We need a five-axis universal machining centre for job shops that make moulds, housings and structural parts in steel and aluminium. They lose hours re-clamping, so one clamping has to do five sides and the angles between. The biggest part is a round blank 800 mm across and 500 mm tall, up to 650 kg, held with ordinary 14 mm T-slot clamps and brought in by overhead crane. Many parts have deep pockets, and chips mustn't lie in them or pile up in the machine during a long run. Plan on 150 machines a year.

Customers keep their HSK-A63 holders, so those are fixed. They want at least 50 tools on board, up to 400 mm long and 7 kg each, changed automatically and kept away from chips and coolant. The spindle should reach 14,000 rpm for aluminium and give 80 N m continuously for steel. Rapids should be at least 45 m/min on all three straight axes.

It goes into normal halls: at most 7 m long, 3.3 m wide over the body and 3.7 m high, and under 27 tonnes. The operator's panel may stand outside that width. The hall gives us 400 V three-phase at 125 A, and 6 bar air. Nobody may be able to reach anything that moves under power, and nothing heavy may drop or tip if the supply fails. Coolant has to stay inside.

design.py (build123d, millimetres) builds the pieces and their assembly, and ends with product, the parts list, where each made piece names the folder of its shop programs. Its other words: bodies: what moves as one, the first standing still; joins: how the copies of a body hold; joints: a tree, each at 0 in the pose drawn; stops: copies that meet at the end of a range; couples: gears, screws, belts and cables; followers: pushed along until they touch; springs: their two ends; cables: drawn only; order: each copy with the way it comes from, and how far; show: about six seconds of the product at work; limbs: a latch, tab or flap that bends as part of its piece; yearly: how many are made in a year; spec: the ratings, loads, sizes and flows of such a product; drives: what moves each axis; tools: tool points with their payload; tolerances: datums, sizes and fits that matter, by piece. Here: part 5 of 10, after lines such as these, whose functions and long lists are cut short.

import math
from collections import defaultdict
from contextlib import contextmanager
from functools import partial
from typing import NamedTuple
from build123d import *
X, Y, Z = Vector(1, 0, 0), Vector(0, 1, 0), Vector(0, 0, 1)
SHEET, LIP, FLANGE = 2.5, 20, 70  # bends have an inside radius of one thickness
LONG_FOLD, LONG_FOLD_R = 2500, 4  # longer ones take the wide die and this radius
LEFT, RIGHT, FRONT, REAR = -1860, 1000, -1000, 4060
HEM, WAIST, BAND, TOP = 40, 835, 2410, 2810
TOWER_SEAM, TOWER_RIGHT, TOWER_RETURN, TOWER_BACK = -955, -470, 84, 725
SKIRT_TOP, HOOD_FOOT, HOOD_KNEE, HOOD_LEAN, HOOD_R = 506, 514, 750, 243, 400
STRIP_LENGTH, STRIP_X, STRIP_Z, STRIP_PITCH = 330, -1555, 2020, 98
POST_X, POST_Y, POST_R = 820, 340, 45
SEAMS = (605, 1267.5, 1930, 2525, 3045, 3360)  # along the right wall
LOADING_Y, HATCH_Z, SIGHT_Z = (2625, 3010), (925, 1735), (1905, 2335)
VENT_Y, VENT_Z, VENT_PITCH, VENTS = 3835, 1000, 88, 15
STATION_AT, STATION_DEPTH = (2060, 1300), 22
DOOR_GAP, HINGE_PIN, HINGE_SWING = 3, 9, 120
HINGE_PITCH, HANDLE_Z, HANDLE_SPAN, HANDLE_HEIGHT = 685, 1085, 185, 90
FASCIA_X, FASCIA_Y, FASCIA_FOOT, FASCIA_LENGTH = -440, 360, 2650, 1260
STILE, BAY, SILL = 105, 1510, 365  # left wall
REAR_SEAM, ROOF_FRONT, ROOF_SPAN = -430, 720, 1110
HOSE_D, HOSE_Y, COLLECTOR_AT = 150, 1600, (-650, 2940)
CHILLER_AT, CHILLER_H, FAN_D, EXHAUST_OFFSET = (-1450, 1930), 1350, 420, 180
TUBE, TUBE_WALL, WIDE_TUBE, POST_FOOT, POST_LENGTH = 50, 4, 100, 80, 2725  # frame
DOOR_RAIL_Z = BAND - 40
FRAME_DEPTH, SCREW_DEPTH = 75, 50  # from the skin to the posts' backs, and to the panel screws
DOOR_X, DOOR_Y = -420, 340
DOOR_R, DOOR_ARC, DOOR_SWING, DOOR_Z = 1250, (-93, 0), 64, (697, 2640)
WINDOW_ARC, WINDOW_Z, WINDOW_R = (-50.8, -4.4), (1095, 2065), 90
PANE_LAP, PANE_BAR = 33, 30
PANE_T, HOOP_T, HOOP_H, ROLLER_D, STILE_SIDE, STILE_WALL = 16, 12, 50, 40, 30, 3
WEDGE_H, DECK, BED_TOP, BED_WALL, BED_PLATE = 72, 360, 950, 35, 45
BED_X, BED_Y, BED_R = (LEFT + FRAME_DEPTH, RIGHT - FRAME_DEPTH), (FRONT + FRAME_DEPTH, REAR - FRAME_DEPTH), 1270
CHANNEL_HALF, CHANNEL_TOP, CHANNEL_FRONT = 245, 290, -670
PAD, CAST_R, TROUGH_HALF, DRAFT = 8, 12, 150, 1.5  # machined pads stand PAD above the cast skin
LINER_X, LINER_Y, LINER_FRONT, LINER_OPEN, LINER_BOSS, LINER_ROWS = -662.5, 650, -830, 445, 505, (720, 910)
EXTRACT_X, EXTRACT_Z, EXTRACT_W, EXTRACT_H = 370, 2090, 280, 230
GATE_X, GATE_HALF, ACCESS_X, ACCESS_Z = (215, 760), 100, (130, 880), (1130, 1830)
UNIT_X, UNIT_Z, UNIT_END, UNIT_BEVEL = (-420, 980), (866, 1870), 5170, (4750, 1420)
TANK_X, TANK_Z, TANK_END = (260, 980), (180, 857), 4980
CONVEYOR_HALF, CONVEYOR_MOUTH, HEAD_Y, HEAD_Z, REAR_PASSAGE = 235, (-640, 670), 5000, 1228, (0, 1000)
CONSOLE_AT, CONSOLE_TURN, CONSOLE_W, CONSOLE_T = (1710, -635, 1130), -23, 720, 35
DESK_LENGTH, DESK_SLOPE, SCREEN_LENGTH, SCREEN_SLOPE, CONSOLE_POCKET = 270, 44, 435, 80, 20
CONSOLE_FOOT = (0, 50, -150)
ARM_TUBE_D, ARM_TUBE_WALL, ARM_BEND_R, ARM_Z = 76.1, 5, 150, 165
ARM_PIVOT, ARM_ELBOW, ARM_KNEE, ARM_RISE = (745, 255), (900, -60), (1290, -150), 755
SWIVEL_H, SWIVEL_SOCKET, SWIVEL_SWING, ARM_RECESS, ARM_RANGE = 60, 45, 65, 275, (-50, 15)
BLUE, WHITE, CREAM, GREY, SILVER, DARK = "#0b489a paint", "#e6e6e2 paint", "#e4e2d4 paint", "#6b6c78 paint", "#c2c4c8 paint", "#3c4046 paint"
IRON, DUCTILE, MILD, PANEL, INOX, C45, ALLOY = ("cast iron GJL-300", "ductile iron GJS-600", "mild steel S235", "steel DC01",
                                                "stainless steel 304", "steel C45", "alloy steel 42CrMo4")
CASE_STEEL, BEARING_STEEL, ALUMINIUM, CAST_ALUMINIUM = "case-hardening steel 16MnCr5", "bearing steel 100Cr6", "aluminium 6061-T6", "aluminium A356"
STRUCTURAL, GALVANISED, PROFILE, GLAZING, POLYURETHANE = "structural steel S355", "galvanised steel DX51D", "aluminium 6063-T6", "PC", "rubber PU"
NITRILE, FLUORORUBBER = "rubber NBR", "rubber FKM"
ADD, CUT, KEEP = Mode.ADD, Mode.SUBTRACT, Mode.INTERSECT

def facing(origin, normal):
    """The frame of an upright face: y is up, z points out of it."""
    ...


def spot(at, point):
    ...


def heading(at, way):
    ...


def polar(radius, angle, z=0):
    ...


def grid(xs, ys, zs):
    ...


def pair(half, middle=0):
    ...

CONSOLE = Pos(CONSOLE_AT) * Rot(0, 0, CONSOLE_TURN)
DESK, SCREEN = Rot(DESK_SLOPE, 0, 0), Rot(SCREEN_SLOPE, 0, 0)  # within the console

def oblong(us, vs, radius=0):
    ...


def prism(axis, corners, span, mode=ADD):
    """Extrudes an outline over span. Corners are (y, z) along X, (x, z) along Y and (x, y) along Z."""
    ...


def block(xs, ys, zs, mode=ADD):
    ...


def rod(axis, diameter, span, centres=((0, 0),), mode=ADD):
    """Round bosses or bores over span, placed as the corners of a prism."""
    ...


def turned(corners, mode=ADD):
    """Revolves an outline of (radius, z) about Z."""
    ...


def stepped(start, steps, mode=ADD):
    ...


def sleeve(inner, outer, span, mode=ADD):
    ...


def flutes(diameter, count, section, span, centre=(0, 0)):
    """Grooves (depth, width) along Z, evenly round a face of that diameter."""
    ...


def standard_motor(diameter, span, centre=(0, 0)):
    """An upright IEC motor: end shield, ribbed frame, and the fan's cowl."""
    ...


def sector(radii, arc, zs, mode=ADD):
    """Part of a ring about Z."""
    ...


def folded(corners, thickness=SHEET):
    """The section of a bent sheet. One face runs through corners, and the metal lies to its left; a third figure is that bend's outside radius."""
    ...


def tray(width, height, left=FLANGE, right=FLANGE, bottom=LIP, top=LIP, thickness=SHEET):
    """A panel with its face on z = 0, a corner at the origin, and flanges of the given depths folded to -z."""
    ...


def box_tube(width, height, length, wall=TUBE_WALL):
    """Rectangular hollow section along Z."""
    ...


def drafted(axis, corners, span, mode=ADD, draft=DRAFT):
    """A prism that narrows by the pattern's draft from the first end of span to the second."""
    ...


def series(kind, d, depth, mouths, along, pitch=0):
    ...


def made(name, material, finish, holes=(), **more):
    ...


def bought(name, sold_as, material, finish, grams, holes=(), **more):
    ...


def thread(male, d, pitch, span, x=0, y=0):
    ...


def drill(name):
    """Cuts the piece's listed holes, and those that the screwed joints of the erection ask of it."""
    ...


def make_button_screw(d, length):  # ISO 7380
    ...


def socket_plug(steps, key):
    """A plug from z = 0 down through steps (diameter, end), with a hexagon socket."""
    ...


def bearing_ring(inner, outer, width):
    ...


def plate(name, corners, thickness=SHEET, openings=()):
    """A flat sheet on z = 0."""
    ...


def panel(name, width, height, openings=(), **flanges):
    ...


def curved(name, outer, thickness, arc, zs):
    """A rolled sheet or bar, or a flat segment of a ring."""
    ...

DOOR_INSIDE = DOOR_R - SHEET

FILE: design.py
@made("Pane clamp", INOX, "stainless steel")
def make_pane_clamp():  # holds the pane, in sealant, against the shell that takes a blow; it comes off to change the pane
    return curved("Pane clamp", DOOR_INSIDE - PANE_T, 3, WINDOW_ARC, pair(PANE_BAR + 5))


@made("Lower door hoop", MILD, WHITE)
def make_lower_door_hoop():
    return curved("Lower door hoop", DOOR_INSIDE, HOOP_T, DOOR_ARC, (DOOR_Z[0], DOOR_Z[0] + HOOP_H))


@made("Upper door hoop", MILD, WHITE)
def make_upper_door_hoop():
    return curved("Upper door hoop", DOOR_INSIDE, HOOP_T, DOOR_ARC, (DOOR_Z[1] - HOOP_H, DOOR_Z[1]))


@made("Door stile", MILD, WHITE)
def make_door_stile():
    with BuildPart() as stile:
        box_tube(STILE_SIDE, STILE_SIDE, DOOR_Z[1] - DOOR_Z[0] - 2 * HOOP_H, STILE_WALL)
        drill("Door stile")
    return stile.part


@made("Door roof", PANEL, WHITE)
def make_door_roof():
    with BuildPart() as roof:
        sector((50, DOOR_R), DOOR_ARC, (0, 3))
        sleeve(40, 140, (0, 3))
    return roof.part


@made("Door hub", MILD, WHITE)
def make_door_hub():
    return bearing_ring(37.95, 90, 40)


@bought("Door bush", "sintered bronze bush 30 x 38 x 30", "sintered bronze", "bronze", 85)
def make_door_bush():
    return bearing_ring(30.05, 38, 30)


@bought("Door washer", "large washer ISO 7093 M12, 13 x 37 x 3", "steel", "zinc steel", 22)
def make_door_washer():
    return bearing_ring(13, 37, 3)


@bought("Door pin", "hardened dowel pin 30 x 70 with inside thread M12", "steel", "ground steel", 365)
def make_door_pin():
    with BuildPart() as pin:
        rod("Z", 30, (0, 70))
        chamfer(pin.edges().filter_by(GeomType.CIRCLE), 1.5)
        drill("Door pin")
    return pin.part


PIVOT_BACK, PIVOT_FLANGE, PIVOT_BORE, PIVOT_TOP = LINER_X - DOOR_X, 20, 29.96, 65


def pivot_casting(stock=0):
    with BuildPart() as casting:
        flange = oblong(pair(47), (-12, PIVOT_TOP), 8)
        drafted("X", flange, (PIVOT_BACK, PIVOT_BACK + PIVOT_FLANGE))
        drafted("X", oblong(pair(42), (-6, 35), 10), (PIVOT_BACK + PIVOT_FLANGE, 35))
        if stock:
            drafted("X", flange, (PIVOT_BACK, PIVOT_BACK - stock))
    return casting.part


@made("Pivot bracket", IRON, WHITE)
def make_pivot_bracket():
    with BuildPart() as bracket:
        add(pivot_casting())
        rod("Z", PIVOT_BORE, (-10, 40), mode=CUT)
        drill("Pivot bracket")
    return bracket.part


@bought("Door roller", "stud track roller 40 x 18, M10", "bearing steel", "steel", 190, threads=[thread(True, 10, 1.5, (0, 11))])
def make_door_roller():
    with BuildPart() as roller:
        stepped(-20, [(ROLLER_D, -2), (15, 0), (10, 11)])
    return roller.part


@bought("Door grip", "cylindrical grip 46 x 105, M8", "PA6", "black plastic", 170)
def make_door_grip():
    with BuildPart() as grip:
        turned([(0, 0), (23, 0), (23, 45), (19, 55), (23, 65), (23, 105, 8), (0, 105)])
        drill("Door grip")
    return grip.part


# ---------------------------------------------------------------- Welded frame of the enclosure

POST_LINE, WALL_BEAM_Y, CROSS_BEAM_Y = SEAMS[0] + SHEET, LINER_Y + SHEET, TOWER_BACK + SHEET
CROSS_SPAN = BED_X[1] - BED_X[0] - 2 * TUBE


def frame_tube(name, length, height=TUBE):
    with BuildPart() as tube:
        box_tube(TUBE, height, length)
        drill(name)
    return tube.part


@made("Right sill", MILD, DARK)
def make_right_sill():
    return frame_tube("Right sill", BED_Y[1] - SEAMS[2])


@made("Right head rail", MILD, DARK)
def make_right_head_rail():
    return frame_tube("Right head rail", BED_Y[1] - POST_LINE)


@made("Left sill", MILD, DARK)
def make_left_sill():
    return frame_tube("Left sill", BED_Y[1] - CROSS_BEAM_Y)


@made("Left head rail", MILD, DARK)
def make_left_head_rail():
    return frame_tube("Left head rail", BED_Y[1] - CROSS_BEAM_Y)


@made("Cross beam", MILD, DARK)
def make_cross_beam():
    return frame_tube("Cross beam", CROSS_SPAN)


@made("Wall beam", MILD, DARK)
def make_wall_beam():
    return frame_tube("Wall beam", BED_X[1] - TOWER_SEAM - 2 * TUBE)


@made("Tower beam", MILD, DARK)
def make_tower_beam():
    return frame_tube("Tower beam", CROSS_BEAM_Y - BED_Y[0])


@made("Door rail", MILD, DARK)
def make_door_rail():
    return frame_tube("Door rail", SEAMS[2] + SHEET - POST_LINE - WIDE_TUBE)


@made("End post", MILD, DARK)
def make_end_post():
    return frame_tube("End post", POST_LENGTH)


@made("Seam post", MILD, DARK)
def make_seam_post():
    return frame_tube("Seam post", POST_LENGTH)


@made("Right post", MILD, DARK)
def make_right_post():
    return frame_tube("Right post", POST_LENGTH, WIDE_TUBE)


@made("Left post", MILD, DARK)
def make_left_post():
    return frame_tube("Left post", POST_LENGTH, WIDE_TUBE)


@made("Bay post", MILD, DARK)
def make_bay_post():  # the fluid bay's doors lock behind it, and it carries their guard locks
    return frame_tube("Bay post", POST_FOOT + POST_LENGTH - DECK, WIDE_TUBE)


# ---------------------------------------------------------------- Tower

HOOD_LINE = [(TOWER_SEAM, TOP), (LEFT + HOOD_LEAN, TOP, HOOD_R), (LEFT, HOOD_KNEE, 2 * SHEET), (LEFT, HOOD_FOOT)]


@made("Tower face", PANEL, BLUE)
def make_tower_face():
    edge = TOWER_SEAM - 2 * SHEET
    with BuildPart() as face:
        prism("Y", [(edge, TOP), *HOOD_LINE[1:], (edge, HOOD_FOOT)], (FRONT, FRONT + SHEET))
        prism("Z", folded([(edge - 10, FRONT), (TOWER_SEAM, FRONT), (TOWER_SEAM, FRONT + FLANGE)]), (HOOD_FOOT, TOP - TUBE - 5))
        drill("Tower face")
    return face.part


@made("Tower shell", PANEL, BLUE)
def make_tower_shell():
    with BuildPart() as shell:
        prism("Y", folded([(TOWER_SEAM, TOP - TUBE), *HOOD_LINE]), (FRONT + SHEET, TOWER_BACK))
        drill("Tower shell")
    return shell.part


TOWER_RIB_T, TOWER_SILL_T, TOWER_SILL_SCREWS = 5, 4, grid([LEFT], range(-890, 700, 500), [SKIRT_TOP - 18])


@made("Tower rib", MILD, BLUE)
def make_tower_rib():  # keeps the shape of the shell's rear edge, and is screwed to the frame
    edge = [(TOWER_SEAM - LIP, TOP), HOOD_LINE[1], (LEFT, HOOD_KNEE, 2 * FLANGE), HOOD_LINE[3]]
    with BuildPart() as rib:
        prism("Y", folded(edge)[len(edge):] + folded(edge, FLANGE)[:len(edge) - 1:-1], (TOWER_BACK - TOWER_RIB_T, TOWER_BACK))
        drill("Tower rib")
    return rib.part


@made("Tower sill", MILD, BLUE)
def make_tower_sill():  # stiffens the shell's lower edge, drops inside the skirt and takes its screws
    inside, (low, high) = LEFT + SHEET, pair(45, HOOD_FOOT)
    with BuildPart() as sill:
        prism("Y", folded([(inside + 50, high), (inside, high), (inside, low)], TOWER_SILL_T), (FRONT + 10, TOWER_BACK - 10))
        drill("Tower sill")
    return sill.part


@made("Tower skirt", PANEL, BLUE)
def make_tower_skirt():
    with BuildPart() as skirt:
        prism("Z", folded([(LEFT + FLANGE, TOWER_BACK), (LEFT, TOWER_BACK), (LEFT, FRONT), (TOWER_SEAM, FRONT), (TOWER_SEAM, FRONT + FLANGE)]), (HEM, SKIRT_TOP))
        drill("Tower skirt")
    return skirt.part


@made("Tower panel", PANEL, BLUE)
def make_tower_panel():
    return panel("Tower panel", TOWER_RIGHT - TOWER_SEAM, TOP - HEM, right=TOWER_RETURN)


@made("Tower gusset", PANEL, WHITE)
def make_tower_gusset():  # closes the housing behind the tower's shoulder
    edge = LEFT + FLANGE
    return plate("Tower gusset", [(edge, 1250), (-1720, 1250), (-1580, 2500), (-1230, 2750), (-1230, TOP), (edge, TOP)])


@bought("Light strip", "LED status light bar 24 V 6 W, 370 long, with adhesive back", "PC", "#8fe8dc plastic", 220)
def make_light_strip():
    with BuildPart() as strip:
        prism("Z", oblong(pair(STRIP_LENGTH / 2), pair(15), 14), (0, 22))
        fillet(strip.edges().group_by(Axis.Z)[-1], 10)
        drill("Light strip")
    return strip.part


@made("Fascia", PANEL, WHITE)
def make_fascia():
    return panel("Fascia", FASCIA_LENGTH, TOP - FASCIA_FOOT, left=30, right=30, top=40)


@made("Tower roof", PANEL, WHITE)
def make_tower_roof():
    start = FASCIA_Y - FASCIA_LENGTH
    return plate("Tower roof", [(TOWER_SEAM, FRONT + 6), (TOWER_RIGHT - 6, FRONT + 6), (TOWER_RIGHT - 6, start), (FASCIA_X - 5, start), (FASCIA_X - 5, ROOF_FRONT), (TOWER_SEAM, ROOF_FRONT)])


@made("Front roof", PANEL, WHITE)
def make_front_roof():
    return plate("Front roof", oblong((FASCIA_X - 5, RIGHT - 10), (FASCIA_Y + 5, ROOF_FRONT)))


ROOF_SHEET = oblong((LEFT + 10, RIGHT - 10), (0, ROOF_SPAN))


@made("Duct roof sheet", PANEL, WHITE)
def make_duct_roof_sheet():
    room = HOSE_D / 2 + 6
    return plate("Duct roof sheet", ROOF_SHEET, openings=[oblong(pair(room, EXTRACT_X), pair(room, HOSE_Y - ROOF_FRONT), HOSE_D / 2)])


@made("Roof sheet", PANEL, WHITE)
def make_roof_sheet():
    return plate("Roof sheet", ROOF_SHEET)


@made("Fan roof sheet", PANEL, WHITE)
def make_fan_roof_sheet():
    with BuildPart() as sheet:
        prism("Z", ROOF_SHEET, (0, SHEET))
        rod("Z", FAN_D + 6, (0, SHEET), [(CHILLER_AT[0], CHILLER_AT[1] + EXHAUST_OFFSET - ROOF_FRONT - ROOF_SPAN)], CUT)
        drill("Fan roof sheet")
    return sheet.part


# ---------------------------------------------------------------- Right wall

MID_HEIGHT = BAND - WAIST


@made("Corner post", PANEL, BLUE)
def make_corner_post():
    bend = SHEET + LONG_FOLD_R
    with BuildPart() as post:
        prism("Z", folded([(POST_X, POST_Y + FLANGE), (POST_X, POST_Y, bend), (RIGHT, POST_Y, POST_R), (RIGHT, SEAMS[0], bend), (RIGHT - FLANGE, SEAMS[0])]), (HEM, TOP))
        drill("Corner post")
    return post.part


@bought("Signal lamp", "surface signal lamp 78, 24 V 3 W", "PC", "#d8d4d8 plastic", 90)
def make_signal_lamp():
    with BuildPart() as lamp:
        turned([(0, 0), (39, 0), (39, 10), (33, 10), (30, 20, 8), (0, 20)])
        drill("Signal lamp")
    return lamp.part


@made("Front low panel", PANEL, WHITE)
def make_front_low_panel():
    return panel("Front low panel", SEAMS[2] - SEAMS[0], WAIST - HEM)


@made("Rear low panel", PANEL, WHITE)
def make_rear_low_panel():
    return panel("Rear low panel", REAR - SEAMS[2], WAIST - HEM)


@made("Front band", PANEL, BLUE)
def make_front_band():
    return panel("Front band", SEAMS[1] - SEAMS[0], TOP - BAND)


@made("Rear band", PANEL, BLUE)
def make_rear_band():
    return panel("Rear band", REAR - SEAMS[1], TOP - BAND)


@made("Plain panel", PANEL, WHITE)
def make_plain_panel():
    with BuildPart() as sheet:
        tray(SEAMS[3] - SEAMS[2], MID_HEIGHT)
        block((0, SHEET), (DOOR_RAIL_Z - WAIST - 30, MID_HEIGHT), (-FLANGE, -LIP), CUT)  # the door rail passes
        drill("Plain panel")
    return sheet.part


@made("Loading panel", PANEL, WHITE)
def make_loading_panel():
    across = [y - SEAMS[3] for y in LOADING_Y]
    return panel("Loading panel", SEAMS[4] - SEAMS[3], MID_HEIGHT, [oblong(across, [z - WAIST for z in zs], 10) for zs in (HATCH_Z, SIGHT_Z)], right=LIP)


@made("Vent panel", PANEL, WHITE)
def make_vent_panel():
    slots = [oblong(pair(50, VENT_Y - SEAMS[5]), pair(10, VENT_Z - WAIST + k * VENT_PITCH), 6) for k in range(VENTS)]
    return panel("Vent panel", REAR - SEAMS[5], MID_HEIGHT, slots)


def service_door(name, width, height):
    return panel(name, width - 2 * DOOR_GAP, height - 2 * DOOR_GAP, left=LIP, right=LIP)


@made("Service door", PANEL, WHITE)
def make_service_door():
    return service_door("Service door", SEAMS[1] - SEAMS[0], MID_HEIGHT)


@made("Magazine door", PANEL, WHITE)
def make_magazine_door():
    return service_door("Magazine door", SEAMS[5] - SEAMS[4], MID_HEIGHT)


SIGHT_PANE = oblong((LOADING_Y[0] - 20, LOADING_Y[1] + 20), (SIGHT_Z[0] - 20, SIGHT_Z[1] + 20), 10), 6


@made("Sight pane", GLAZING, "clear")
def make_sight_pane():
    return plate("Sight pane", *SIGHT_PANE)


HATCH_Y, HATCH_WIDTH, HATCH_FACE = (SEAMS[3] + SHEET + TUBE, SEAMS[5] - TUBE), 440, RIGHT - 30
HATCH_TRAVEL = HATCH_Y[1] - HATCH_Y[0] - HATCH_WIDTH
HATCH_T, HATCH_HEADROOM, HATCH_PLAY = 8, 2.8, 0.6  # room for 40 K of warming and 0.9 of scatter, and on each side for a thick sheet
HATCH_PANE = oblong((0, HATCH_WIDTH), (HATCH_Z[0] - 25, HATCH_Z[1] + 25 - HATCH_HEADROOM), 5), HATCH_T
HATCH_GUIDE = [(-20, -40), (12, -40), (12, -HATCH_T - HATCH_PLAY), (0, -HATCH_T - HATCH_PLAY), (0, HATCH_PLAY), (12, HATCH_PLAY), (12, 5), (-20, 5)]


@made("Hatch", GLAZING, "clear")
def make_hatch():
    return plate("Hatch", *HATCH_PANE)


@made("Hatch guide", PROFILE, "aluminium")
def make_hatch_guide():
    with BuildPart() as guide:
        prism("X", HATCH_GUIDE, pair((HATCH_Y[1] - HATCH_Y[0]) / 2))
        drill("Hatch guide")
    return guide.part


HINGE = "surface hinge 64 x 70 with locating pegs, captive steel screws M6 and stops at 0 and 120 degrees"
HINGE_SCREW, HINGE_PEGS, PEG_D = 23.5, pair(22), 5


def hinge_leaf(side):
    """The ridges of the two leaves meet when the door is open, their heels when it is shut."""
    ridge = HINGE_PIN + 14 * math.tan(math.radians(90 - HINGE_SWING / 2))
    prism("Y", [(side * u, v) for u, v in ((0, 0), (32, 0), (32, 7), (15, 7), (14, ridge), (0, HINGE_PIN))], pair(35))
    rod("Z", PEG_D, (-SHEET, 0), [(side * HINGE_SCREW, y) for y in HINGE_PEGS])
    with Locations((side * HINGE_SCREW, 0, 7)):
        add(make_button_screw(6, 10))


@bought("Hinge leaf", HINGE, "zinc", "black paint", 133, threads=[thread(True, 6, 1, (0, -3), -HINGE_SCREW)])
def make_hinge_leaf():
    with BuildPart() as leaf:
        hinge_leaf(-1)
        rod("Y", 12, pair(35), [(0, HINGE_PIN)])
        rod("Y", 12.4, pair(15), [(0, HINGE_PIN)], CUT)
        rod("Y", 6, pair(15), [(0, HINGE_PIN)])
    return leaf.part


@bought("Hinge wing", HINGE, "zinc", "black paint", 123, threads=[thread(True, 6, 1, (0, -3), HINGE_SCREW)])
def make_hinge_wing():
    with BuildPart() as wing:
        hinge_leaf(1)
        for ys in ((-35, -14.95), (14.95, 35)):
            rod("Y", 12.4, ys, [(0, HINGE_PIN)], CUT)
        rod("Y", 12, pair(14.95), [(0, HINGE_PIN)])
        rod("Y", 6.1, pair(15), [(0, HINGE_PIN)], CUT)
    return wing.part


HANDLE = "tubular handle, 185 between posts"


@bought("Handle post", HANDLE, "PA6", "black plastic", 70)
def make_handle_post():
    with BuildPart() as post:
        prism("Y", [(-15, 0), (15, 0), (15, HANDLE_HEIGHT, 14), (-15, HANDLE_HEIGHT, 14)], pair(20))
        rod("Y", 22, pair(20), [(0, HANDLE_HEIGHT - 15)], CUT)
        drill("Handle post")
    return post.part


@bought("Handle bar", HANDLE, "aluminium", "aluminium", 80)
def make_handle_bar():
    with BuildPart() as bar:
        rod("Y", 22, pair(HANDLE_SPAN / 2 + 20), [(0, HANDLE_HEIGHT - 15)])
    return bar.part


CAM_LOCK, CAM_FACE, CAM_OFFSET = "swing handle lock 34 x 160 with key and quarter-turn cam, grip 75", -FRAME_DEPTH, 72


@bought("Door lock", CAM_LOCK, "zinc", "black paint", 330)
def make_door_lock():
    with BuildPart() as lock:
        prism("Z", oblong(pair(17), pair(80), 8), (0, 12))
        prism("Z", oblong(pair(10), pair(65), 6), (12, 17))
        rod("Z", 22, (CAM_FACE, 0))
        rod("Z", 10.1, (CAM_FACE, -12), mode=CUT)
        sector((4, 12), (-20, 110), (CAM_FACE, CAM_FACE + 4), CUT)  # the cam's lug runs here
        drill("Door lock")
    return lock.part


@bought("Lock cam", CAM_LOCK, "steel", "zinc steel", 80)
def make_lock_cam():  # draws the door shut behind the middle post
    with BuildPart() as cam:
        prism("Z", oblong((-10, 48), pair(10), 8), (CAM_FACE - 5, CAM_FACE))
        chamfer(cam.edges().group_by(Axis.Z)[-1], 2)
        rod("Z", 10, (CAM_FACE, -12))
        sector((4, 8), (-20, 20), (CAM_FACE, CAM_FACE + 3.5))
    return cam.part


LOCK_HALF, LOCK_HEIGHT, LOCK_SLOT, TONGUE_RISE = 15, 50, (65, 40), 20  # the slot's place along the lock, and over its base


@bought("Guard lock", "guard locking switch with two slots, locked by spring, released by solenoid 24 V 8 W, 2000 N", "PA6-GF30", "red plastic", 450)
def make_guard_lock():
    with BuildPart() as lock:
        prism("Z", oblong(pair(LOCK_HALF), pair(95), 3), (0, LOCK_HEIGHT))
        block(pair(LOCK_HALF), pair(12, LOCK_SLOT[0]), pair(4, LOCK_SLOT[1]), CUT)
        block(pair(4), pair(12, LOCK_SLOT[0]), (15, LOCK_HEIGHT), CUT)
        drill("Guard lock")
    return lock.part


@bought("Lock tongue", "actuator of a guard locking switch, on a spacer 20, with plain and tapped holes", INOX, "stainless steel", 110)
def make_lock_tongue():
    with BuildPart() as tongue:
        prism("Z", oblong(pair(10), pair(20), 3), (0, TONGUE_RISE + 1.5))
        prism("Z", oblong((0, 80), pair(10), 4), pair(1.5, TONGUE_RISE))
        block((62, 72), pair(5), (0, LOCK_HEIGHT), CUT)  # the lock's cam catches here
        drill("Lock tongue")
    return tongue.part


DOOR_REACH = FRAME_DEPTH - TUBE - SHEET  # from the frame to the inside of a shut door


@bought("Lock striker", "actuator of a guard locking switch for hinged doors, with weld foot", MILD, "zinc steel", 25)
def make_lock_striker():
    with BuildPart() as striker:
        block(pair(15), pair(10), (-3, 0))
        block(pair(6), pair(1.5), (-DOOR_REACH - 22, 0))
        block(pair(2.5), pair(1.5), (-DOOR_REACH - 17, -DOOR_REACH - 8), CUT)  # the lock's cam catches here
    return striker.part


STATION = "control station 56 x 180, IP65, 24 V, with emergency stop, two lit push buttons and captive screws M5"
STATION_SCREWS = pair(78)


@bought("Control station", STATION, "aluminium", WHITE, 420, threads=[thread(True, 5, 0.8, (0, -6), y=y) for y in STATION_SCREWS])
def make_control_station():  # at the magazine its buttons unlock and index, at the conveyor they jog
    with BuildPart() as box:
        prism("Z", oblong(pair(28), pair(90), 6), (0, STATION_DEPTH))
        rod("Z", 24, (STATION_DEPTH, STATION_DEPTH + 5), [(0, -14), (0, -50)])
        rod("Z", 10, (4, STATION_DEPTH), [(0, y) for y in STATION_SCREWS], CUT)
        with Locations(*grid([0], STATION_SCREWS, [4])):
            add(make_button_screw(5, 10))
        drill("Control station")
    return box.part


@bought("Station stop", STATION, "PA6", "red plastic", 40)
def make_station_stop():
    with BuildPart() as button:
        rod("Z", 26, (STATION_DEPTH, STATION_DEPTH + 10), [(0, 40)])
        rod("Z", 38, (STATION_DEPTH + 10, STATION_DEPTH + 22), [(0, 40)])
        fillet(button.edges().sort_by(Axis.Z)[-1], 6)
    return button.part


# ---------------------------------------------------------------- Left and rear walls

@made("Left stile", PANEL, WHITE)
def make_left_stile():
    return panel("Left stile", STILE, TOP - HEM, bottom=0, top=0)


@made("Left skirt", PANEL, WHITE)
def make_left_skirt():
    return panel("Left skirt", BAY, SILL - HEM)


@made("Left band", PANEL, BLUE)
def make_left_band():
    return panel("Left band", BAY, TOP - BAND)


@made("Cabinet door", PANEL, WHITE)
def make_cabinet_door():
    return service_door("Cabinet door", BAY / 2, BAND - SILL)


@made("Switch door", PANEL, WHITE)
def make_switch_door():
    return service_door("Switch door", BAY / 2, BAND - SILL)


@made("Chiller door", PANEL, WHITE)
def make_chiller_door():
    louvres = [oblong(pair(130, x), pair(10, 600 + 32 * k), 6) for x in pair(145, BAY / 4) for k in range(25)]  # a quarter of a square metre for the chiller's air
    return panel("Chiller door", BAY / 2 - 2 * DOOR_GAP, BAND - SILL - 2 * DOOR_GAP, louvres, left=LIP, right=LIP)


@made("Back panel", PANEL, WHITE)
def make_back_panel():
    return panel("Back panel", REAR_SEAM - BED_X[0], TOP - HEM)


@made("Conveyor panel", PANEL, WHITE)
def make_conveyor_panel():
    lines = [oblong(pair(wide, BED_X[1] - REAR_PASSAGE[0] - x), pair(high, REAR_PASSAGE[1] - HEM), 8) for x, wide, high in ((-30, 19, 52), (50, 36, 16))]  # too narrow for an arm
    access = oblong([BED_X[1] - x for x in ACCESS_X[::-1]], [z - HEM for z in ACCESS_Z], 30)  # to the magazine's drive, once hood and cover are off
    return panel("Conveyor panel", BED_X[1] - REAR_SEAM, TOP - HEM, [oblong(pair(CHANNEL_HALF, BED_X[1]), (0, CHANNEL_TOP - HEM)), *lines, access], bottom=0)


ACCESS_LAP = 28


@made("Access cover", PANEL, WHITE)
def make_access_cover():  # the fixed guard behind the magazine
    return plate("Access cover", oblong(*[(low - ACCESS_LAP, high + ACCESS_LAP) for low, high in (ACCESS_X, ACCESS_Z)], 10))


# ---------------------------------------------------------------- Rear unit: tank, hood, conveyor

TANK_SHEET, SKID_WALL = 3, 5
UNIT_LINE = [(UNIT_END, UNIT_Z[0]), (UNIT_END, UNIT_BEVEL[1], 2 * SHEET), (UNIT_BEVEL[0], UNIT_Z[1], 2 * SHEET), (REAR + SHEET, UNIT_Z[1])]
PUMP_SPOTS, RETURN_SPOT = [(450, 4300), (450, 4620)], (780, 4190)
PUMP_DEPTH = 620  # the intakes lie 120 under the low float


@made("Tank trough", MILD, GREY)
def make_tank_trough():
    with BuildPart() as trough:
        prism("Y", folded([(TANK_X[0] + 30, TANK_Z[1]), (TANK_X[0], TANK_Z[1]), (TANK_X[0], TANK_Z[0]), (TANK_X[1], TANK_Z[0]), (TANK_X[1], TANK_Z[1]),
                           (TANK_X[1] - 30, TANK_Z[1])], TANK_SHEET), (REAR + TANK_SHEET, TANK_END - TANK_SHEET))
        drill("Tank trough")
    return trough.part


@made("Tank front", MILD, GREY)
def make_tank_front():
    return plate("Tank front", oblong(TANK_X, TANK_Z, 2 * TANK_SHEET), TANK_SHEET)


@made("Tank back", MILD, GREY)
def make_tank_back():
    return plate("Tank back", oblong(TANK_X, TANK_Z, 2 * TANK_SHEET), TANK_SHEET)


@made("Filter pad", MILD, GREY)
def make_filter_pad():
    return plate("Filter pad", oblong(pair(45), pair(90), 6), 10)


@made("Drain boss", MILD, GREY, series("tapped", 20, 10.5, [10 * Z], -Z, 1.5))
def make_drain_boss():
    return plate("Drain boss", oblong(pair(25), pair(25), 6), 10)


@made("Tank skid", MILD, GREY)
def make_tank_skid():
    with BuildPart() as skid:
        box_tube(100, TANK_Z[0], 780, SKID_WALL)
    return skid.part


@made("Tank lid", MILD, GREY)
def make_tank_lid():
    with BuildPart() as lid:
        prism("Z", oblong((TANK_X[0] + 6, TANK_X[1] - 6), (REAR + 3, TANK_END), 5), (0, 5))
        rod("Z", 140, (0, 5), PUMP_SPOTS, CUT)
        rod("Z", 181, (0, 5), [RETURN_SPOT], CUT)
        drill("Tank lid")
    return lid.part


def immersion_pump(name, depth, motor, high):
    with BuildPart() as pump:
        stepped(-depth, [(136, 70 - depth), (70, 0), (180, 12), (110, 80)])
        standard_motor(motor, (80, high))
        rod("Z", 60, (-depth, 25 - depth), mode=CUT)  # intake
        rod("X", 56, (0, 95), [(0, 45)])
        rod("X", 42, (60, 95), [(0, 45)], CUT)  # outlet G1 1/4
        block(pair(40), (0, motor / 2 + 35), (high - 150, high - 60))  # terminal box
        drill(name)
    return pump.part


@bought("Flushing pump", "multistage coolant immersion pump 80 L/min, 6 bar, 1.5 kW, 400 V", "cast iron", "dark grey paint", 30000)
def make_flushing_pump():
    return immersion_pump("Flushing pump", PUMP_DEPTH, 140, 290)


@bought("Pressure pump", "screw immersion pump 30 L/min, 4 to 38 bar, 3 kW, 400 V", "cast iron", "dark grey paint", 42000)
def make_pressure_pump():
    return immersion_pump("Pressure pump", PUMP_DEPTH, 145, 480)

@bought("Coolant filter", "coolant pressure filter 25 micron, 60 bar, with clogging switch", "cast iron", GREY, 7500)
def make_coolant_filter():
    with BuildPart() as strainer:
        prism("Z", oblong(pair(45), pair(90), 6), (0, 10))
        block(pair(30), (20, 60), (10, 110))
        rod("Y", 90, pair(90), [(0, 140)])
        rod("X", 50, (0, 52), [(20, 140)])
        drill("Coolant filter")
    return strainer.part


@bought("Return filter", "filter bag 50 micron in a drop-in basket 180 x 430 with cover, 150 L/min", INOX, "stainless steel", 2200)
def make_return_filter():  # all that the lift pump returns passes it before the pumps
    with BuildPart() as basket:
        stepped(-430, [(180, 0), (210, 6), (44, 30)])
        stepped(-428, [(176, 0), (32, 30)], CUT)
        flutes(180, 24, (4, 8), (-410, -40))
    return basket.part


@made("Hood wrap", PANEL, GREY)
def make_hood_wrap():
    with BuildPart() as wrap:
        prism("X", folded([*UNIT_LINE, (REAR + SHEET, UNIT_Z[1] + 30)]), (UNIT_X[0] + SHEET, UNIT_X[1] - SHEET))
        drill("Hood wrap")
    return wrap.part


CHEEK = [*UNIT_LINE[:3], (REAR + 4, UNIT_Z[1]), (REAR + 4, UNIT_Z[0])]
FILTER_HATCH, FILTER_HATCH_T = ((4115, 4815), (930, 1700)), 2  # the opening's y and z
FILTER_HATCH_SCREWS = [Vector(y + along, z + high, FILTER_HATCH_T)
                       for (y, z, *_), (along, high) in zip(CHEEK, ((-30, 70), (-30, -15), (-15, -30), (25, -30), (25, 70)))]
HOOD_LEG, HOOD_LEG_Y, HOOD_FOOT_Y, HOOD_EYES = 40, (4320, 5100), (4200, 4840), grid(pair(620, sum(UNIT_X) / 2), [4670], [UNIT_Z[1]])


@made("Hood cheek", PANEL, GREY)
def make_hood_cheek():
    return plate("Hood cheek", CHEEK)


@made("Hatch cheek", PANEL, GREY)
def make_hatch_cheek():  # behind the filter hatch
    return plate("Hatch cheek", CHEEK, openings=[oblong(*FILTER_HATCH, 20)])


@made("Filter hatch", PANEL, GREY)
def make_filter_hatch():  # the hood's whole right side, 16 kg; behind it the return filter's basket comes out, and pumps and float switch are reached
    return plate("Filter hatch", CHEEK, FILTER_HATCH_T)


@made("Hood leg", MILD, GREY)
def make_hood_leg():  # with two of them and its foot on the tank the hood stands without its screws
    with BuildPart() as leg:
        box_tube(HOOD_LEG, HOOD_LEG, UNIT_Z[0] + 250)
    return leg.part


@made("Hood foot", MILD, GREY)
def make_hood_foot():
    x, z = UNIT_X[1] - SHEET, TANK_Z[1] + 5
    with BuildPart() as foot:
        prism("Y", folded([(x - 55, z), (x, z), (x, z + 45)], 4), HOOD_FOOT_Y)
        drill("Hood foot")
    return foot.part


@made("Lifting pad", MILD, GREY, series("tapped", 10, 12.5, [12 * Z], -Z, 1.5))
def make_lifting_pad():  # takes an eye bolt
    return plate("Lifting pad", oblong(pair(40), pair(40), 6), 12)


CONVEYOR = "hinged-belt chip conveyor 470 wide with worm gear motor 0.25 kW and coolant lift pump 0.55 kW, 400 V"


@bought("Conveyor casing", CONVEYOR, MILD, GREY, 290000)
def make_conveyor_casing():
    with BuildPart() as casing:
        prism("X", [(-660, 30), (4241, 30, 300), (4862, 1105), (4990, 1105), (4990, 880), (5140, 880), (5140, 1350, 60), (4720, 1350, 300), (4100, 275), (-660, 275)], pair(CONVEYOR_HALF))
        prism("X", [(-657, 33), (4239, 33, 297), (4860, 1108), (4993, 1108), (4993, 880), (5137, 880), (5137, 1347, 57), (4722, 1347, 297), (4102, 272), (-657, 272)], pair(CONVEYOR_HALF - 3), CUT)
        block(pair(CONVEYOR_HALF - 15), CONVEYOR_MOUTH, (270, 275), CUT)  # open under the work and the rear liner
        for y in (-500, 1700, 3900):
            block(pair(CONVEYOR_HALF), pair(40, y), (0, 30))
        block(pair(120), (BED_Y[1], BED_Y[1] + 6), (275, 350))  # lug on the bed
        rod("X", 40.1, pair(CONVEYOR_HALF), [(HEAD_Y, HEAD_Z)], CUT)
        drill("Conveyor casing")
    return casing.part


SKIRT_SQUEEZE = 1.2


@bought("Conveyor skirt", CONVEYOR, NITRILE, "black rubber", 600)
def make_conveyor_skirt():  # seals the mouth to the bed's channel all round
    with BuildPart() as skirt:
        block(pair(CHANNEL_HALF + SKIRT_SQUEEZE), (CHANNEL_FRONT - SKIRT_SQUEEZE, CONVEYOR_MOUTH[1]), (275, 279))
        prism("Y", oblong(pair(CHANNEL_HALF + SKIRT_SQUEEZE), (200, CHANNEL_TOP + SKIRT_SQUEEZE), CAST_R + SKIRT_SQUEEZE),
              (CONVEYOR_MOUTH[1], CONVEYOR_MOUTH[1] + 12))
        split(bisect_by=Plane.XY.offset(275))
        block(pair(CONVEYOR_HALF - 15), CONVEYOR_MOUTH, (275, 279), CUT)
    return skirt.part


@bought("Conveyor belt", CONVEYOR, MILD, "grey steel", 170000)
def make_conveyor_belt():
    with BuildPart() as belt:
        prism("X", [(-630, 60, 85), (4224, 60, 270), (4846, 1138, 60), (5090, 1138, 89), (5090, 1318, 89), (4742, 1318, 260), (4120, 240, 60), (-630, 240, 85)], pair(CONVEYOR_HALF - 3))
        prism("X", [(-622, 68, 77), (4219, 68, 262), (4841, 1146, 68), (5082, 1146, 81), (5082, 1310, 81), (4747, 1310, 252), (4125, 232, 68), (-622, 232, 77)], pair(CONVEYOR_HALF), CUT)
        rod("X", 12, pair(CONVEYOR_HALF - 20), [(-520 + 63 * k, 239) for k in range(19)])  # the plates' hinges
    return belt.part


@bought("Conveyor shaft", CONVEYOR, C45, "steel", 11000)
def make_conveyor_shaft():
    with BuildPart() as shaft:
        rod("X", 40, (-CONVEYOR_HALF - 100, CONVEYOR_HALF))
        for x in pair(200):
            rod("X", 162, pair(8, x))  # sprockets
    return shaft.part


@bought("Conveyor motor", CONVEYOR, "aluminium and steel", "dark grey paint", 14000)
def make_conveyor_motor():
    middle = -CONVEYOR_HALF - 70
    with BuildPart() as motor:
        prism("X", oblong((-110, 70), pair(75), 15), pair(70, middle))
        standard_motor(130, (75, 300), (middle, -45))
        block(pair(35, middle), (-110, -45), (195, 270))  # terminal box
        rod("X", 40.1, (-CONVEYOR_HALF - 100.1, -CONVEYOR_HALF), mode=CUT)
    return motor.part


LIFT_PUMP = Pos(-CONVEYOR_HALF - 90, 4170, 30)


@bought("Lift pump", CONVEYOR, "cast iron", "dark grey paint", 17000)
def make_lift_pump():  # lifts the coolant from the conveyor's sump back into the tank
    with BuildPart() as pump:
        block(pair(90), (-95, 65), (0, 245))
        standard_motor(120, (245, 480), (-25, 0))
        block(pair(30, -25), (-95, 0), (340, 410))  # terminal box
        rod("Z", 44, (245, 290), [(60, -50)])  # outlet G1
    return pump.part


@bought("Level switch", "float switch M20 x 1.5, two points, 500 long, 24 V", INOX, "stainless steel", 350, threads=[thread(True, 20, 1.5, (0, -14))])
def make_level_switch():
    with BuildPart() as switch:
        stepped(-500, [(17, -470), (8, -130), (17, -100), (8, -14), (20, 0), (36, 45)])
    return switch.part


@bought("Level eye", "screw-in liquid level eye M20 x 1.5 with sealing ring", "brass", "brass", 40, threads=[thread(True, 20, 1.5, (0, -9))])
def make_level_eye():
    with BuildPart() as eye:
        with BuildSketch():
            RegularPolygon(13.5, 6, major_radius=False)
        extrude(amount=8)
        rod("Z", 20, (-9, 0))
        for zs in ((-9, 3), (6, 8)):  # its lens lies between
            rod("Z", 15, zs, mode=CUT)
    return eye.part


@bought("Drain plug", "screw plug DIN908 M20x1.5 with sealing ring", "steel", "zinc steel", 45, threads=[thread(True, 20, 1.5, (-4, -18))])
def make_drain_plug():
    return socket_plug([(25, -4), (20, -18)], 10)


# ---------------------------------------------------------------- Console

DISPLAY_AT, SWITCHES_AT, KEYBOARD_AT = SCREEN * Pos(0, 275), SCREEN * Pos(-15, 62), DESK * Pos(0, -DESK_LENGTH / 2 - 3)
DISPLAY_SIZE, SWITCHES_SIZE, KEYBOARD_SIZE = (700, 304), (500, 92), (690, 240)
GLASS_SIZE, GLASS_GAP = (644, 266), 1.5
SOCKET_SPOTS = grid([295], pair(22), [0])


@made("Console housing", CAST_ALUMINIUM, WHITE,
      series("tapped", 22, CONSOLE_T + 0.5, [spot(SWITCHES_AT, at) for at in SOCKET_SPOTS], heading(SCREEN, -Z), 1))
def make_console_housing():
    lip, crown = polar(-DESK_LENGTH, DESK_SLOPE), polar(SCREEN_LENGTH, SCREEN_SLOPE)
    with BuildPart() as housing:
        prism("X", folded([(crown.X, crown.Y), (0, 0, CONSOLE_T + 10), (lip.X, lip.Y)], CONSOLE_T), pair(CONSOLE_W / 2))
        corners = [spot(at, (x, end, -CONSOLE_T / 2)) for at, end in ((DESK, -DESK_LENGTH), (SCREEN, SCREEN_LENGTH)) for x in pair(CONSOLE_W / 2)]
        fillet([housing.edges().sort_by_distance(corner)[0] for corner in corners], 22)
        prism("X", [(-125, -150), (130, -150, 10), (130, -40, 40), (40, 70), (15, -15)], pair(130))  # the foot that takes the swivel
        for at, (width, height) in ((DISPLAY_AT, DISPLAY_SIZE), (SWITCHES_AT, SWITCHES_SIZE), (KEYBOARD_AT, KEYBOARD_SIZE)):
            with BuildSketch(Plane(at)):
                RectangleRounded(width + 1, height + 1, 12)
            extrude(amount=-CONSOLE_POCKET, mode=CUT)
        prism("X", [(-85, -130), (115, -130), (115, -45, 20), (42, 42, 6), (30, -22, 20), (-10, -30), (-85, -100)], pair(115), CUT)  # cable room
        rod("Z", 50, (-150, -130), [CONSOLE_FOOT], CUT)
        with BuildSketch(Plane(SWITCHES_AT)):
            with Locations((-295, 0)):
                RectangleRounded(50, 90, 8)  # hand hold
        extrude(amount=-CONSOLE_T, mode=CUT)
        with Locations(SCREEN * Pos(0, 0, -CONSOLE_POCKET - 3)):  # cored ways of the leads to monitor, buttons and sockets
            with Locations((0, 75)):
                Box(60, 250, 12, mode=CUT)
            with Locations((0, 56)):
                Box(450, 30, 12, mode=CUT)
            with Locations((255, 62)):
                Box(70, 30, 12, mode=CUT)
        drill("Console housing")
    return housing.part


def console_insert(name, size):
    prism("Z", oblong(pair(size[0] / 2), pair(size[1] / 2), 12), (-CONSOLE_POCKET, 1))
    drill(name)


MONITOR, KEYBOARD = "CNC touch monitor 24 V 45 W", "CNC keyboard with trackball, handwheel and two overrides, 24 V"
STOP_SPOT, BUTTON_SPOTS = Vector(-190, 0), [Vector(-125 + 46 * k, -6) for k in range(8)]


@bought("Monitor", MONITOR, "aluminium and glass", "black plastic", 5200)
def make_monitor():
    with BuildPart() as monitor:
        console_insert("Monitor", DISPLAY_SIZE)
        block(pair(GLASS_SIZE[0] / 2 + GLASS_GAP), pair(GLASS_SIZE[1] / 2 + GLASS_GAP, 5), (-1, 1), CUT)
    return monitor.part


@bought("Display", MONITOR, "glass", "#7fb0e0 plastic", 800)
def make_display():
    with BuildPart() as display:
        block(pair(GLASS_SIZE[0] / 2), pair(GLASS_SIZE[1] / 2, 5), (-1, 1))
    return display.part


SWITCH_PANEL = "machine control panel 500 x 92, wired, with emergency stop and eight lit push buttons: short-body devices 22 with ring nuts, 24 V"


@bought("Switch plate", SWITCH_PANEL, "aluminium", "black paint", 1100)
def make_switch_plate():
    with BuildPart() as front:
        console_insert("Switch plate", SWITCHES_SIZE)
        prism("Z", oblong(pair(218), (-28, 28), 5), (-CONSOLE_POCKET, -2), CUT)  # the panel is 3 thick at the devices
        for x, y, _ in (STOP_SPOT, *BUTTON_SPOTS):  # hole 22 with its notch, IEC 60947-5-1
            rod("Z", 22.4, (-2, 1), [(x, y)], CUT)
            block(pair(1.6, x), (y, y + 12.9), (-2, 1), CUT)
    return front.part


def device_back(face):
    """Of a control device 22 in the 3 thick panel whose front is at face: barrel with its lug, ring nut and short contact block."""
    stepped(face - 19, [(24, face - 8), (30, face - 3), (22.2, 0)])
    block(pair(1.5), (0, 12.7), (face - 3, face))


@bought("Stop collar", SWITCH_PANEL, "PA6", "yellow plastic", 22)
def make_stop_collar():
    with BuildPart() as collar:
        turned([(11.2, 0), (30, 0), (27, 10), (11.2, 10)])
    return collar.part


@bought("Stop button", SWITCH_PANEL, "PA6", "red plastic", 40)
def make_stop_button():
    with BuildPart() as mushroom:
        turned([(0, 0), (14, 0), (14, 12), (20, 12), (20, 26, 7), (0, 26)])
        device_back(-10)
    return mushroom.part


@bought("Push button", SWITCH_PANEL, "PA6", "#d8d8dc plastic", 18)
def make_push_button():
    with BuildPart() as key:
        stepped(0, [(29, 8), (22, 11)])
        device_back(0)
    return key.part


@bought("Data socket", "panel data socket M22 x 1, with cap", "PA6", "black plastic", 25, threads=[thread(True, 22, 1, (-30, 0))])
def make_data_socket():
    with BuildPart() as socket:
        stepped(-30, [(22, 0), (29, 8)])
    return socket.part


@bought("Keyboard", KEYBOARD, "aluminium", "#2c2c30 plastic", 3600)
def make_keyboard():
    with BuildPart() as keyboard:
        console_insert("Keyboard", KEYBOARD_SIZE)
        with Locations(*[(x, -55, 2) for x in (-185, -85, 15)]):  # machine keys
            with GridLocations(21, 22, 4, 5):
                Box(17, 18, 2)
        rod("Z", 70, (1, 24), [(-285, 70)])  # handwheel
    return keyboard.part


@bought("Key field", KEYBOARD, "PA6", "#d0d0d0 plastic", 150)
def make_key_field():
    with BuildPart() as keys:
        block(pair(215), pair(42), (0, 1))
        with Locations((0, 0, 2)):
            with GridLocations(21, 20, 20, 4):
                Box(18, 17, 2)
    return keys.part


@bought("Override knob", KEYBOARD, "aluminium", "aluminium", 60)
def make_override_knob():
    with BuildPart() as knob:
        turned([(0, 0), (38, 0), (36, 5), (20, 5), (18, 24, 3), (0, 24)])
    return knob.part


@bought("Trackball", KEYBOARD, "PA6", "#d8d8dc plastic", 60)
def make_trackball():
    with BuildPart() as ball:
        turned([(0, 0), (27, 0), (27, 3), (19, 3), (15, 16, 13), (0, 16)])
    return ball.part


ARM_HEADING = (Vector(ARM_ELBOW) - Vector(ARM_PIVOT)).normalized()


def console_arm_line():
    """The corners of the tube's centre line, from the pivot."""
    top = spot(CONSOLE, CONSOLE_FOOT) - Z * (SWIVEL_H - SWIVEL_SOCKET)
    corners = [Vector(*ARM_PIVOT, ARM_Z) + ARM_HEADING * 25, Vector(*ARM_ELBOW, ARM_Z), Vector(*ARM_KNEE, ARM_Z), Vector(top.X, top.Y, ARM_RISE), top]
    return [corner - Vector(*ARM_PIVOT, ARM_Z) for corner in corners]


@made("Console arm", MILD, WHITE)
def make_console_arm():
    corners = console_arm_line()
    with BuildPart() as arm:
        with BuildLine() as path:
            start = corners[0]
            for before, corner, after in zip(corners, corners[1:], corners[2:]):
                into, out = (corner - before).normalized(), (after - corner).normalized()
                setback = ARM_BEND_R * math.tan(math.radians(into.get_angle(out) / 2))
                Line(start, corner - into * setback)
                start = corner + out * setback
                TangentArc(corner - into * setback, start, tangent=into)
            Line(start, corners[-1])
        with BuildSketch(Plane(corners[0], z_dir=ARM_HEADING)):
            Circle(ARM_TUBE_D / 2)
            Circle(ARM_TUBE_D / 2 - ARM_TUBE_WALL, mode=CUT)
        sweep(path=path.wire())
        drill("Console arm")
    return arm.part


ELBOW_D, ELBOW_HALF, ELBOW_BRANCH, ELBOW_SOCKET = 110, ARM_RECESS - SWIVEL_H - ARM_Z, 95, (25, 90)
ELBOW_TOP = ELBOW_HALF + SWIVEL_SOCKET


def elbow_core(socket_d, over=0):
    """The way of the cables, and the tube's socket."""
    with BuildPart() as way:
        rod("Z", 45, (-30, ELBOW_TOP + over))
        rod("X", 40, (0, ELBOW_SOCKET[1]))
        rod("X", socket_d, (ELBOW_SOCKET[0] + (ARM_TUBE_D + 0.1 - socket_d) / 2, ELBOW_SOCKET[1] + over))
    return way.part


@made("Arm elbow", DUCTILE, WHITE)
def make_arm_elbow():
    with BuildPart() as hub:
        stepped(-ELBOW_HALF, [(ELBOW_D, ELBOW_HALF), (ARM_TUBE_D, ELBOW_TOP)])
        rod("X", ELBOW_BRANCH, (0, ELBOW_SOCKET[1]))
        add(elbow_core(ARM_TUBE_D + 0.1), mode=CUT)
        drill("Arm elbow")
    return hub.part


ARM_JOINT = "support arm swivel with friction ring and clamp socket for tube 76.1, 65 degrees"


@bought("Swivel base", ARM_JOINT, "cast iron", WHITE, 2400)
def make_swivel_base():
    stop = SWIVEL_SWING / 2 + 10
    with BuildPart() as base:
        rod("Z", 150, (-30, 0))
        sector((51, 75), (stop, 360 - stop), (-42, -30))
        stepped(-30, [(100.1, -14), (108.1, -6), (50, 0)], CUT)
        drill("Swivel base")
    return base.part


@bought("Swivel socket", ARM_JOINT, "steel", WHITE, 1700)
def make_swivel_socket():
    with BuildPart() as socket:
        stepped(-SWIVEL_H, [(100, -14), (108, -6.05)])
        sector((45, 70), (-10, 10), (-42, -31))
        stepped(-SWIVEL_H, [(ARM_TUBE_D, SWIVEL_SOCKET - SWIVEL_H), (50, 0)], CUT)
        block((-55, 0), pair(0.5), (-SWIVEL_H, -43), CUT)  # clamp slit
    return socket.part


# ---------------------------------------------------------------- Cabinet and fluid units

CABINET_W, CABINET_H, CABINET_D, CABINET_BASE, GLAND = 1480, 2030, 480, 60, 20
CABINET = facing((LEFT + LIP + 5 + CABINET_D, REAR - STILE - BAY / 2, DECK), -X)  # at the foot of its back wall


PLATE_HALF, PLATE_Y, PLATE_T, PLATE_FACE, COOLER_H = 690, (140, 2000), 3, 45, 250
BEARER_T, BEARER_ROWS = 6, (835, 1145, 1410, 1850)  # a channel lies behind each line of the drives' screws
PLATE_BOSSES, BEARER_BOSSES = [grid(pair(PLATE_HALF - 35), rows, [0]) for rows in ([180], BEARER_ROWS)]
SIDE_UNITS = (1880, 180), (1520, 240)  # height and depth of the air unit and the oil pump, on the front side wall


POST_SCREWS = grid([0], (CABINET_BASE + 15, CABINET_H - 15), [CABINET_D - 2 - SHEET])
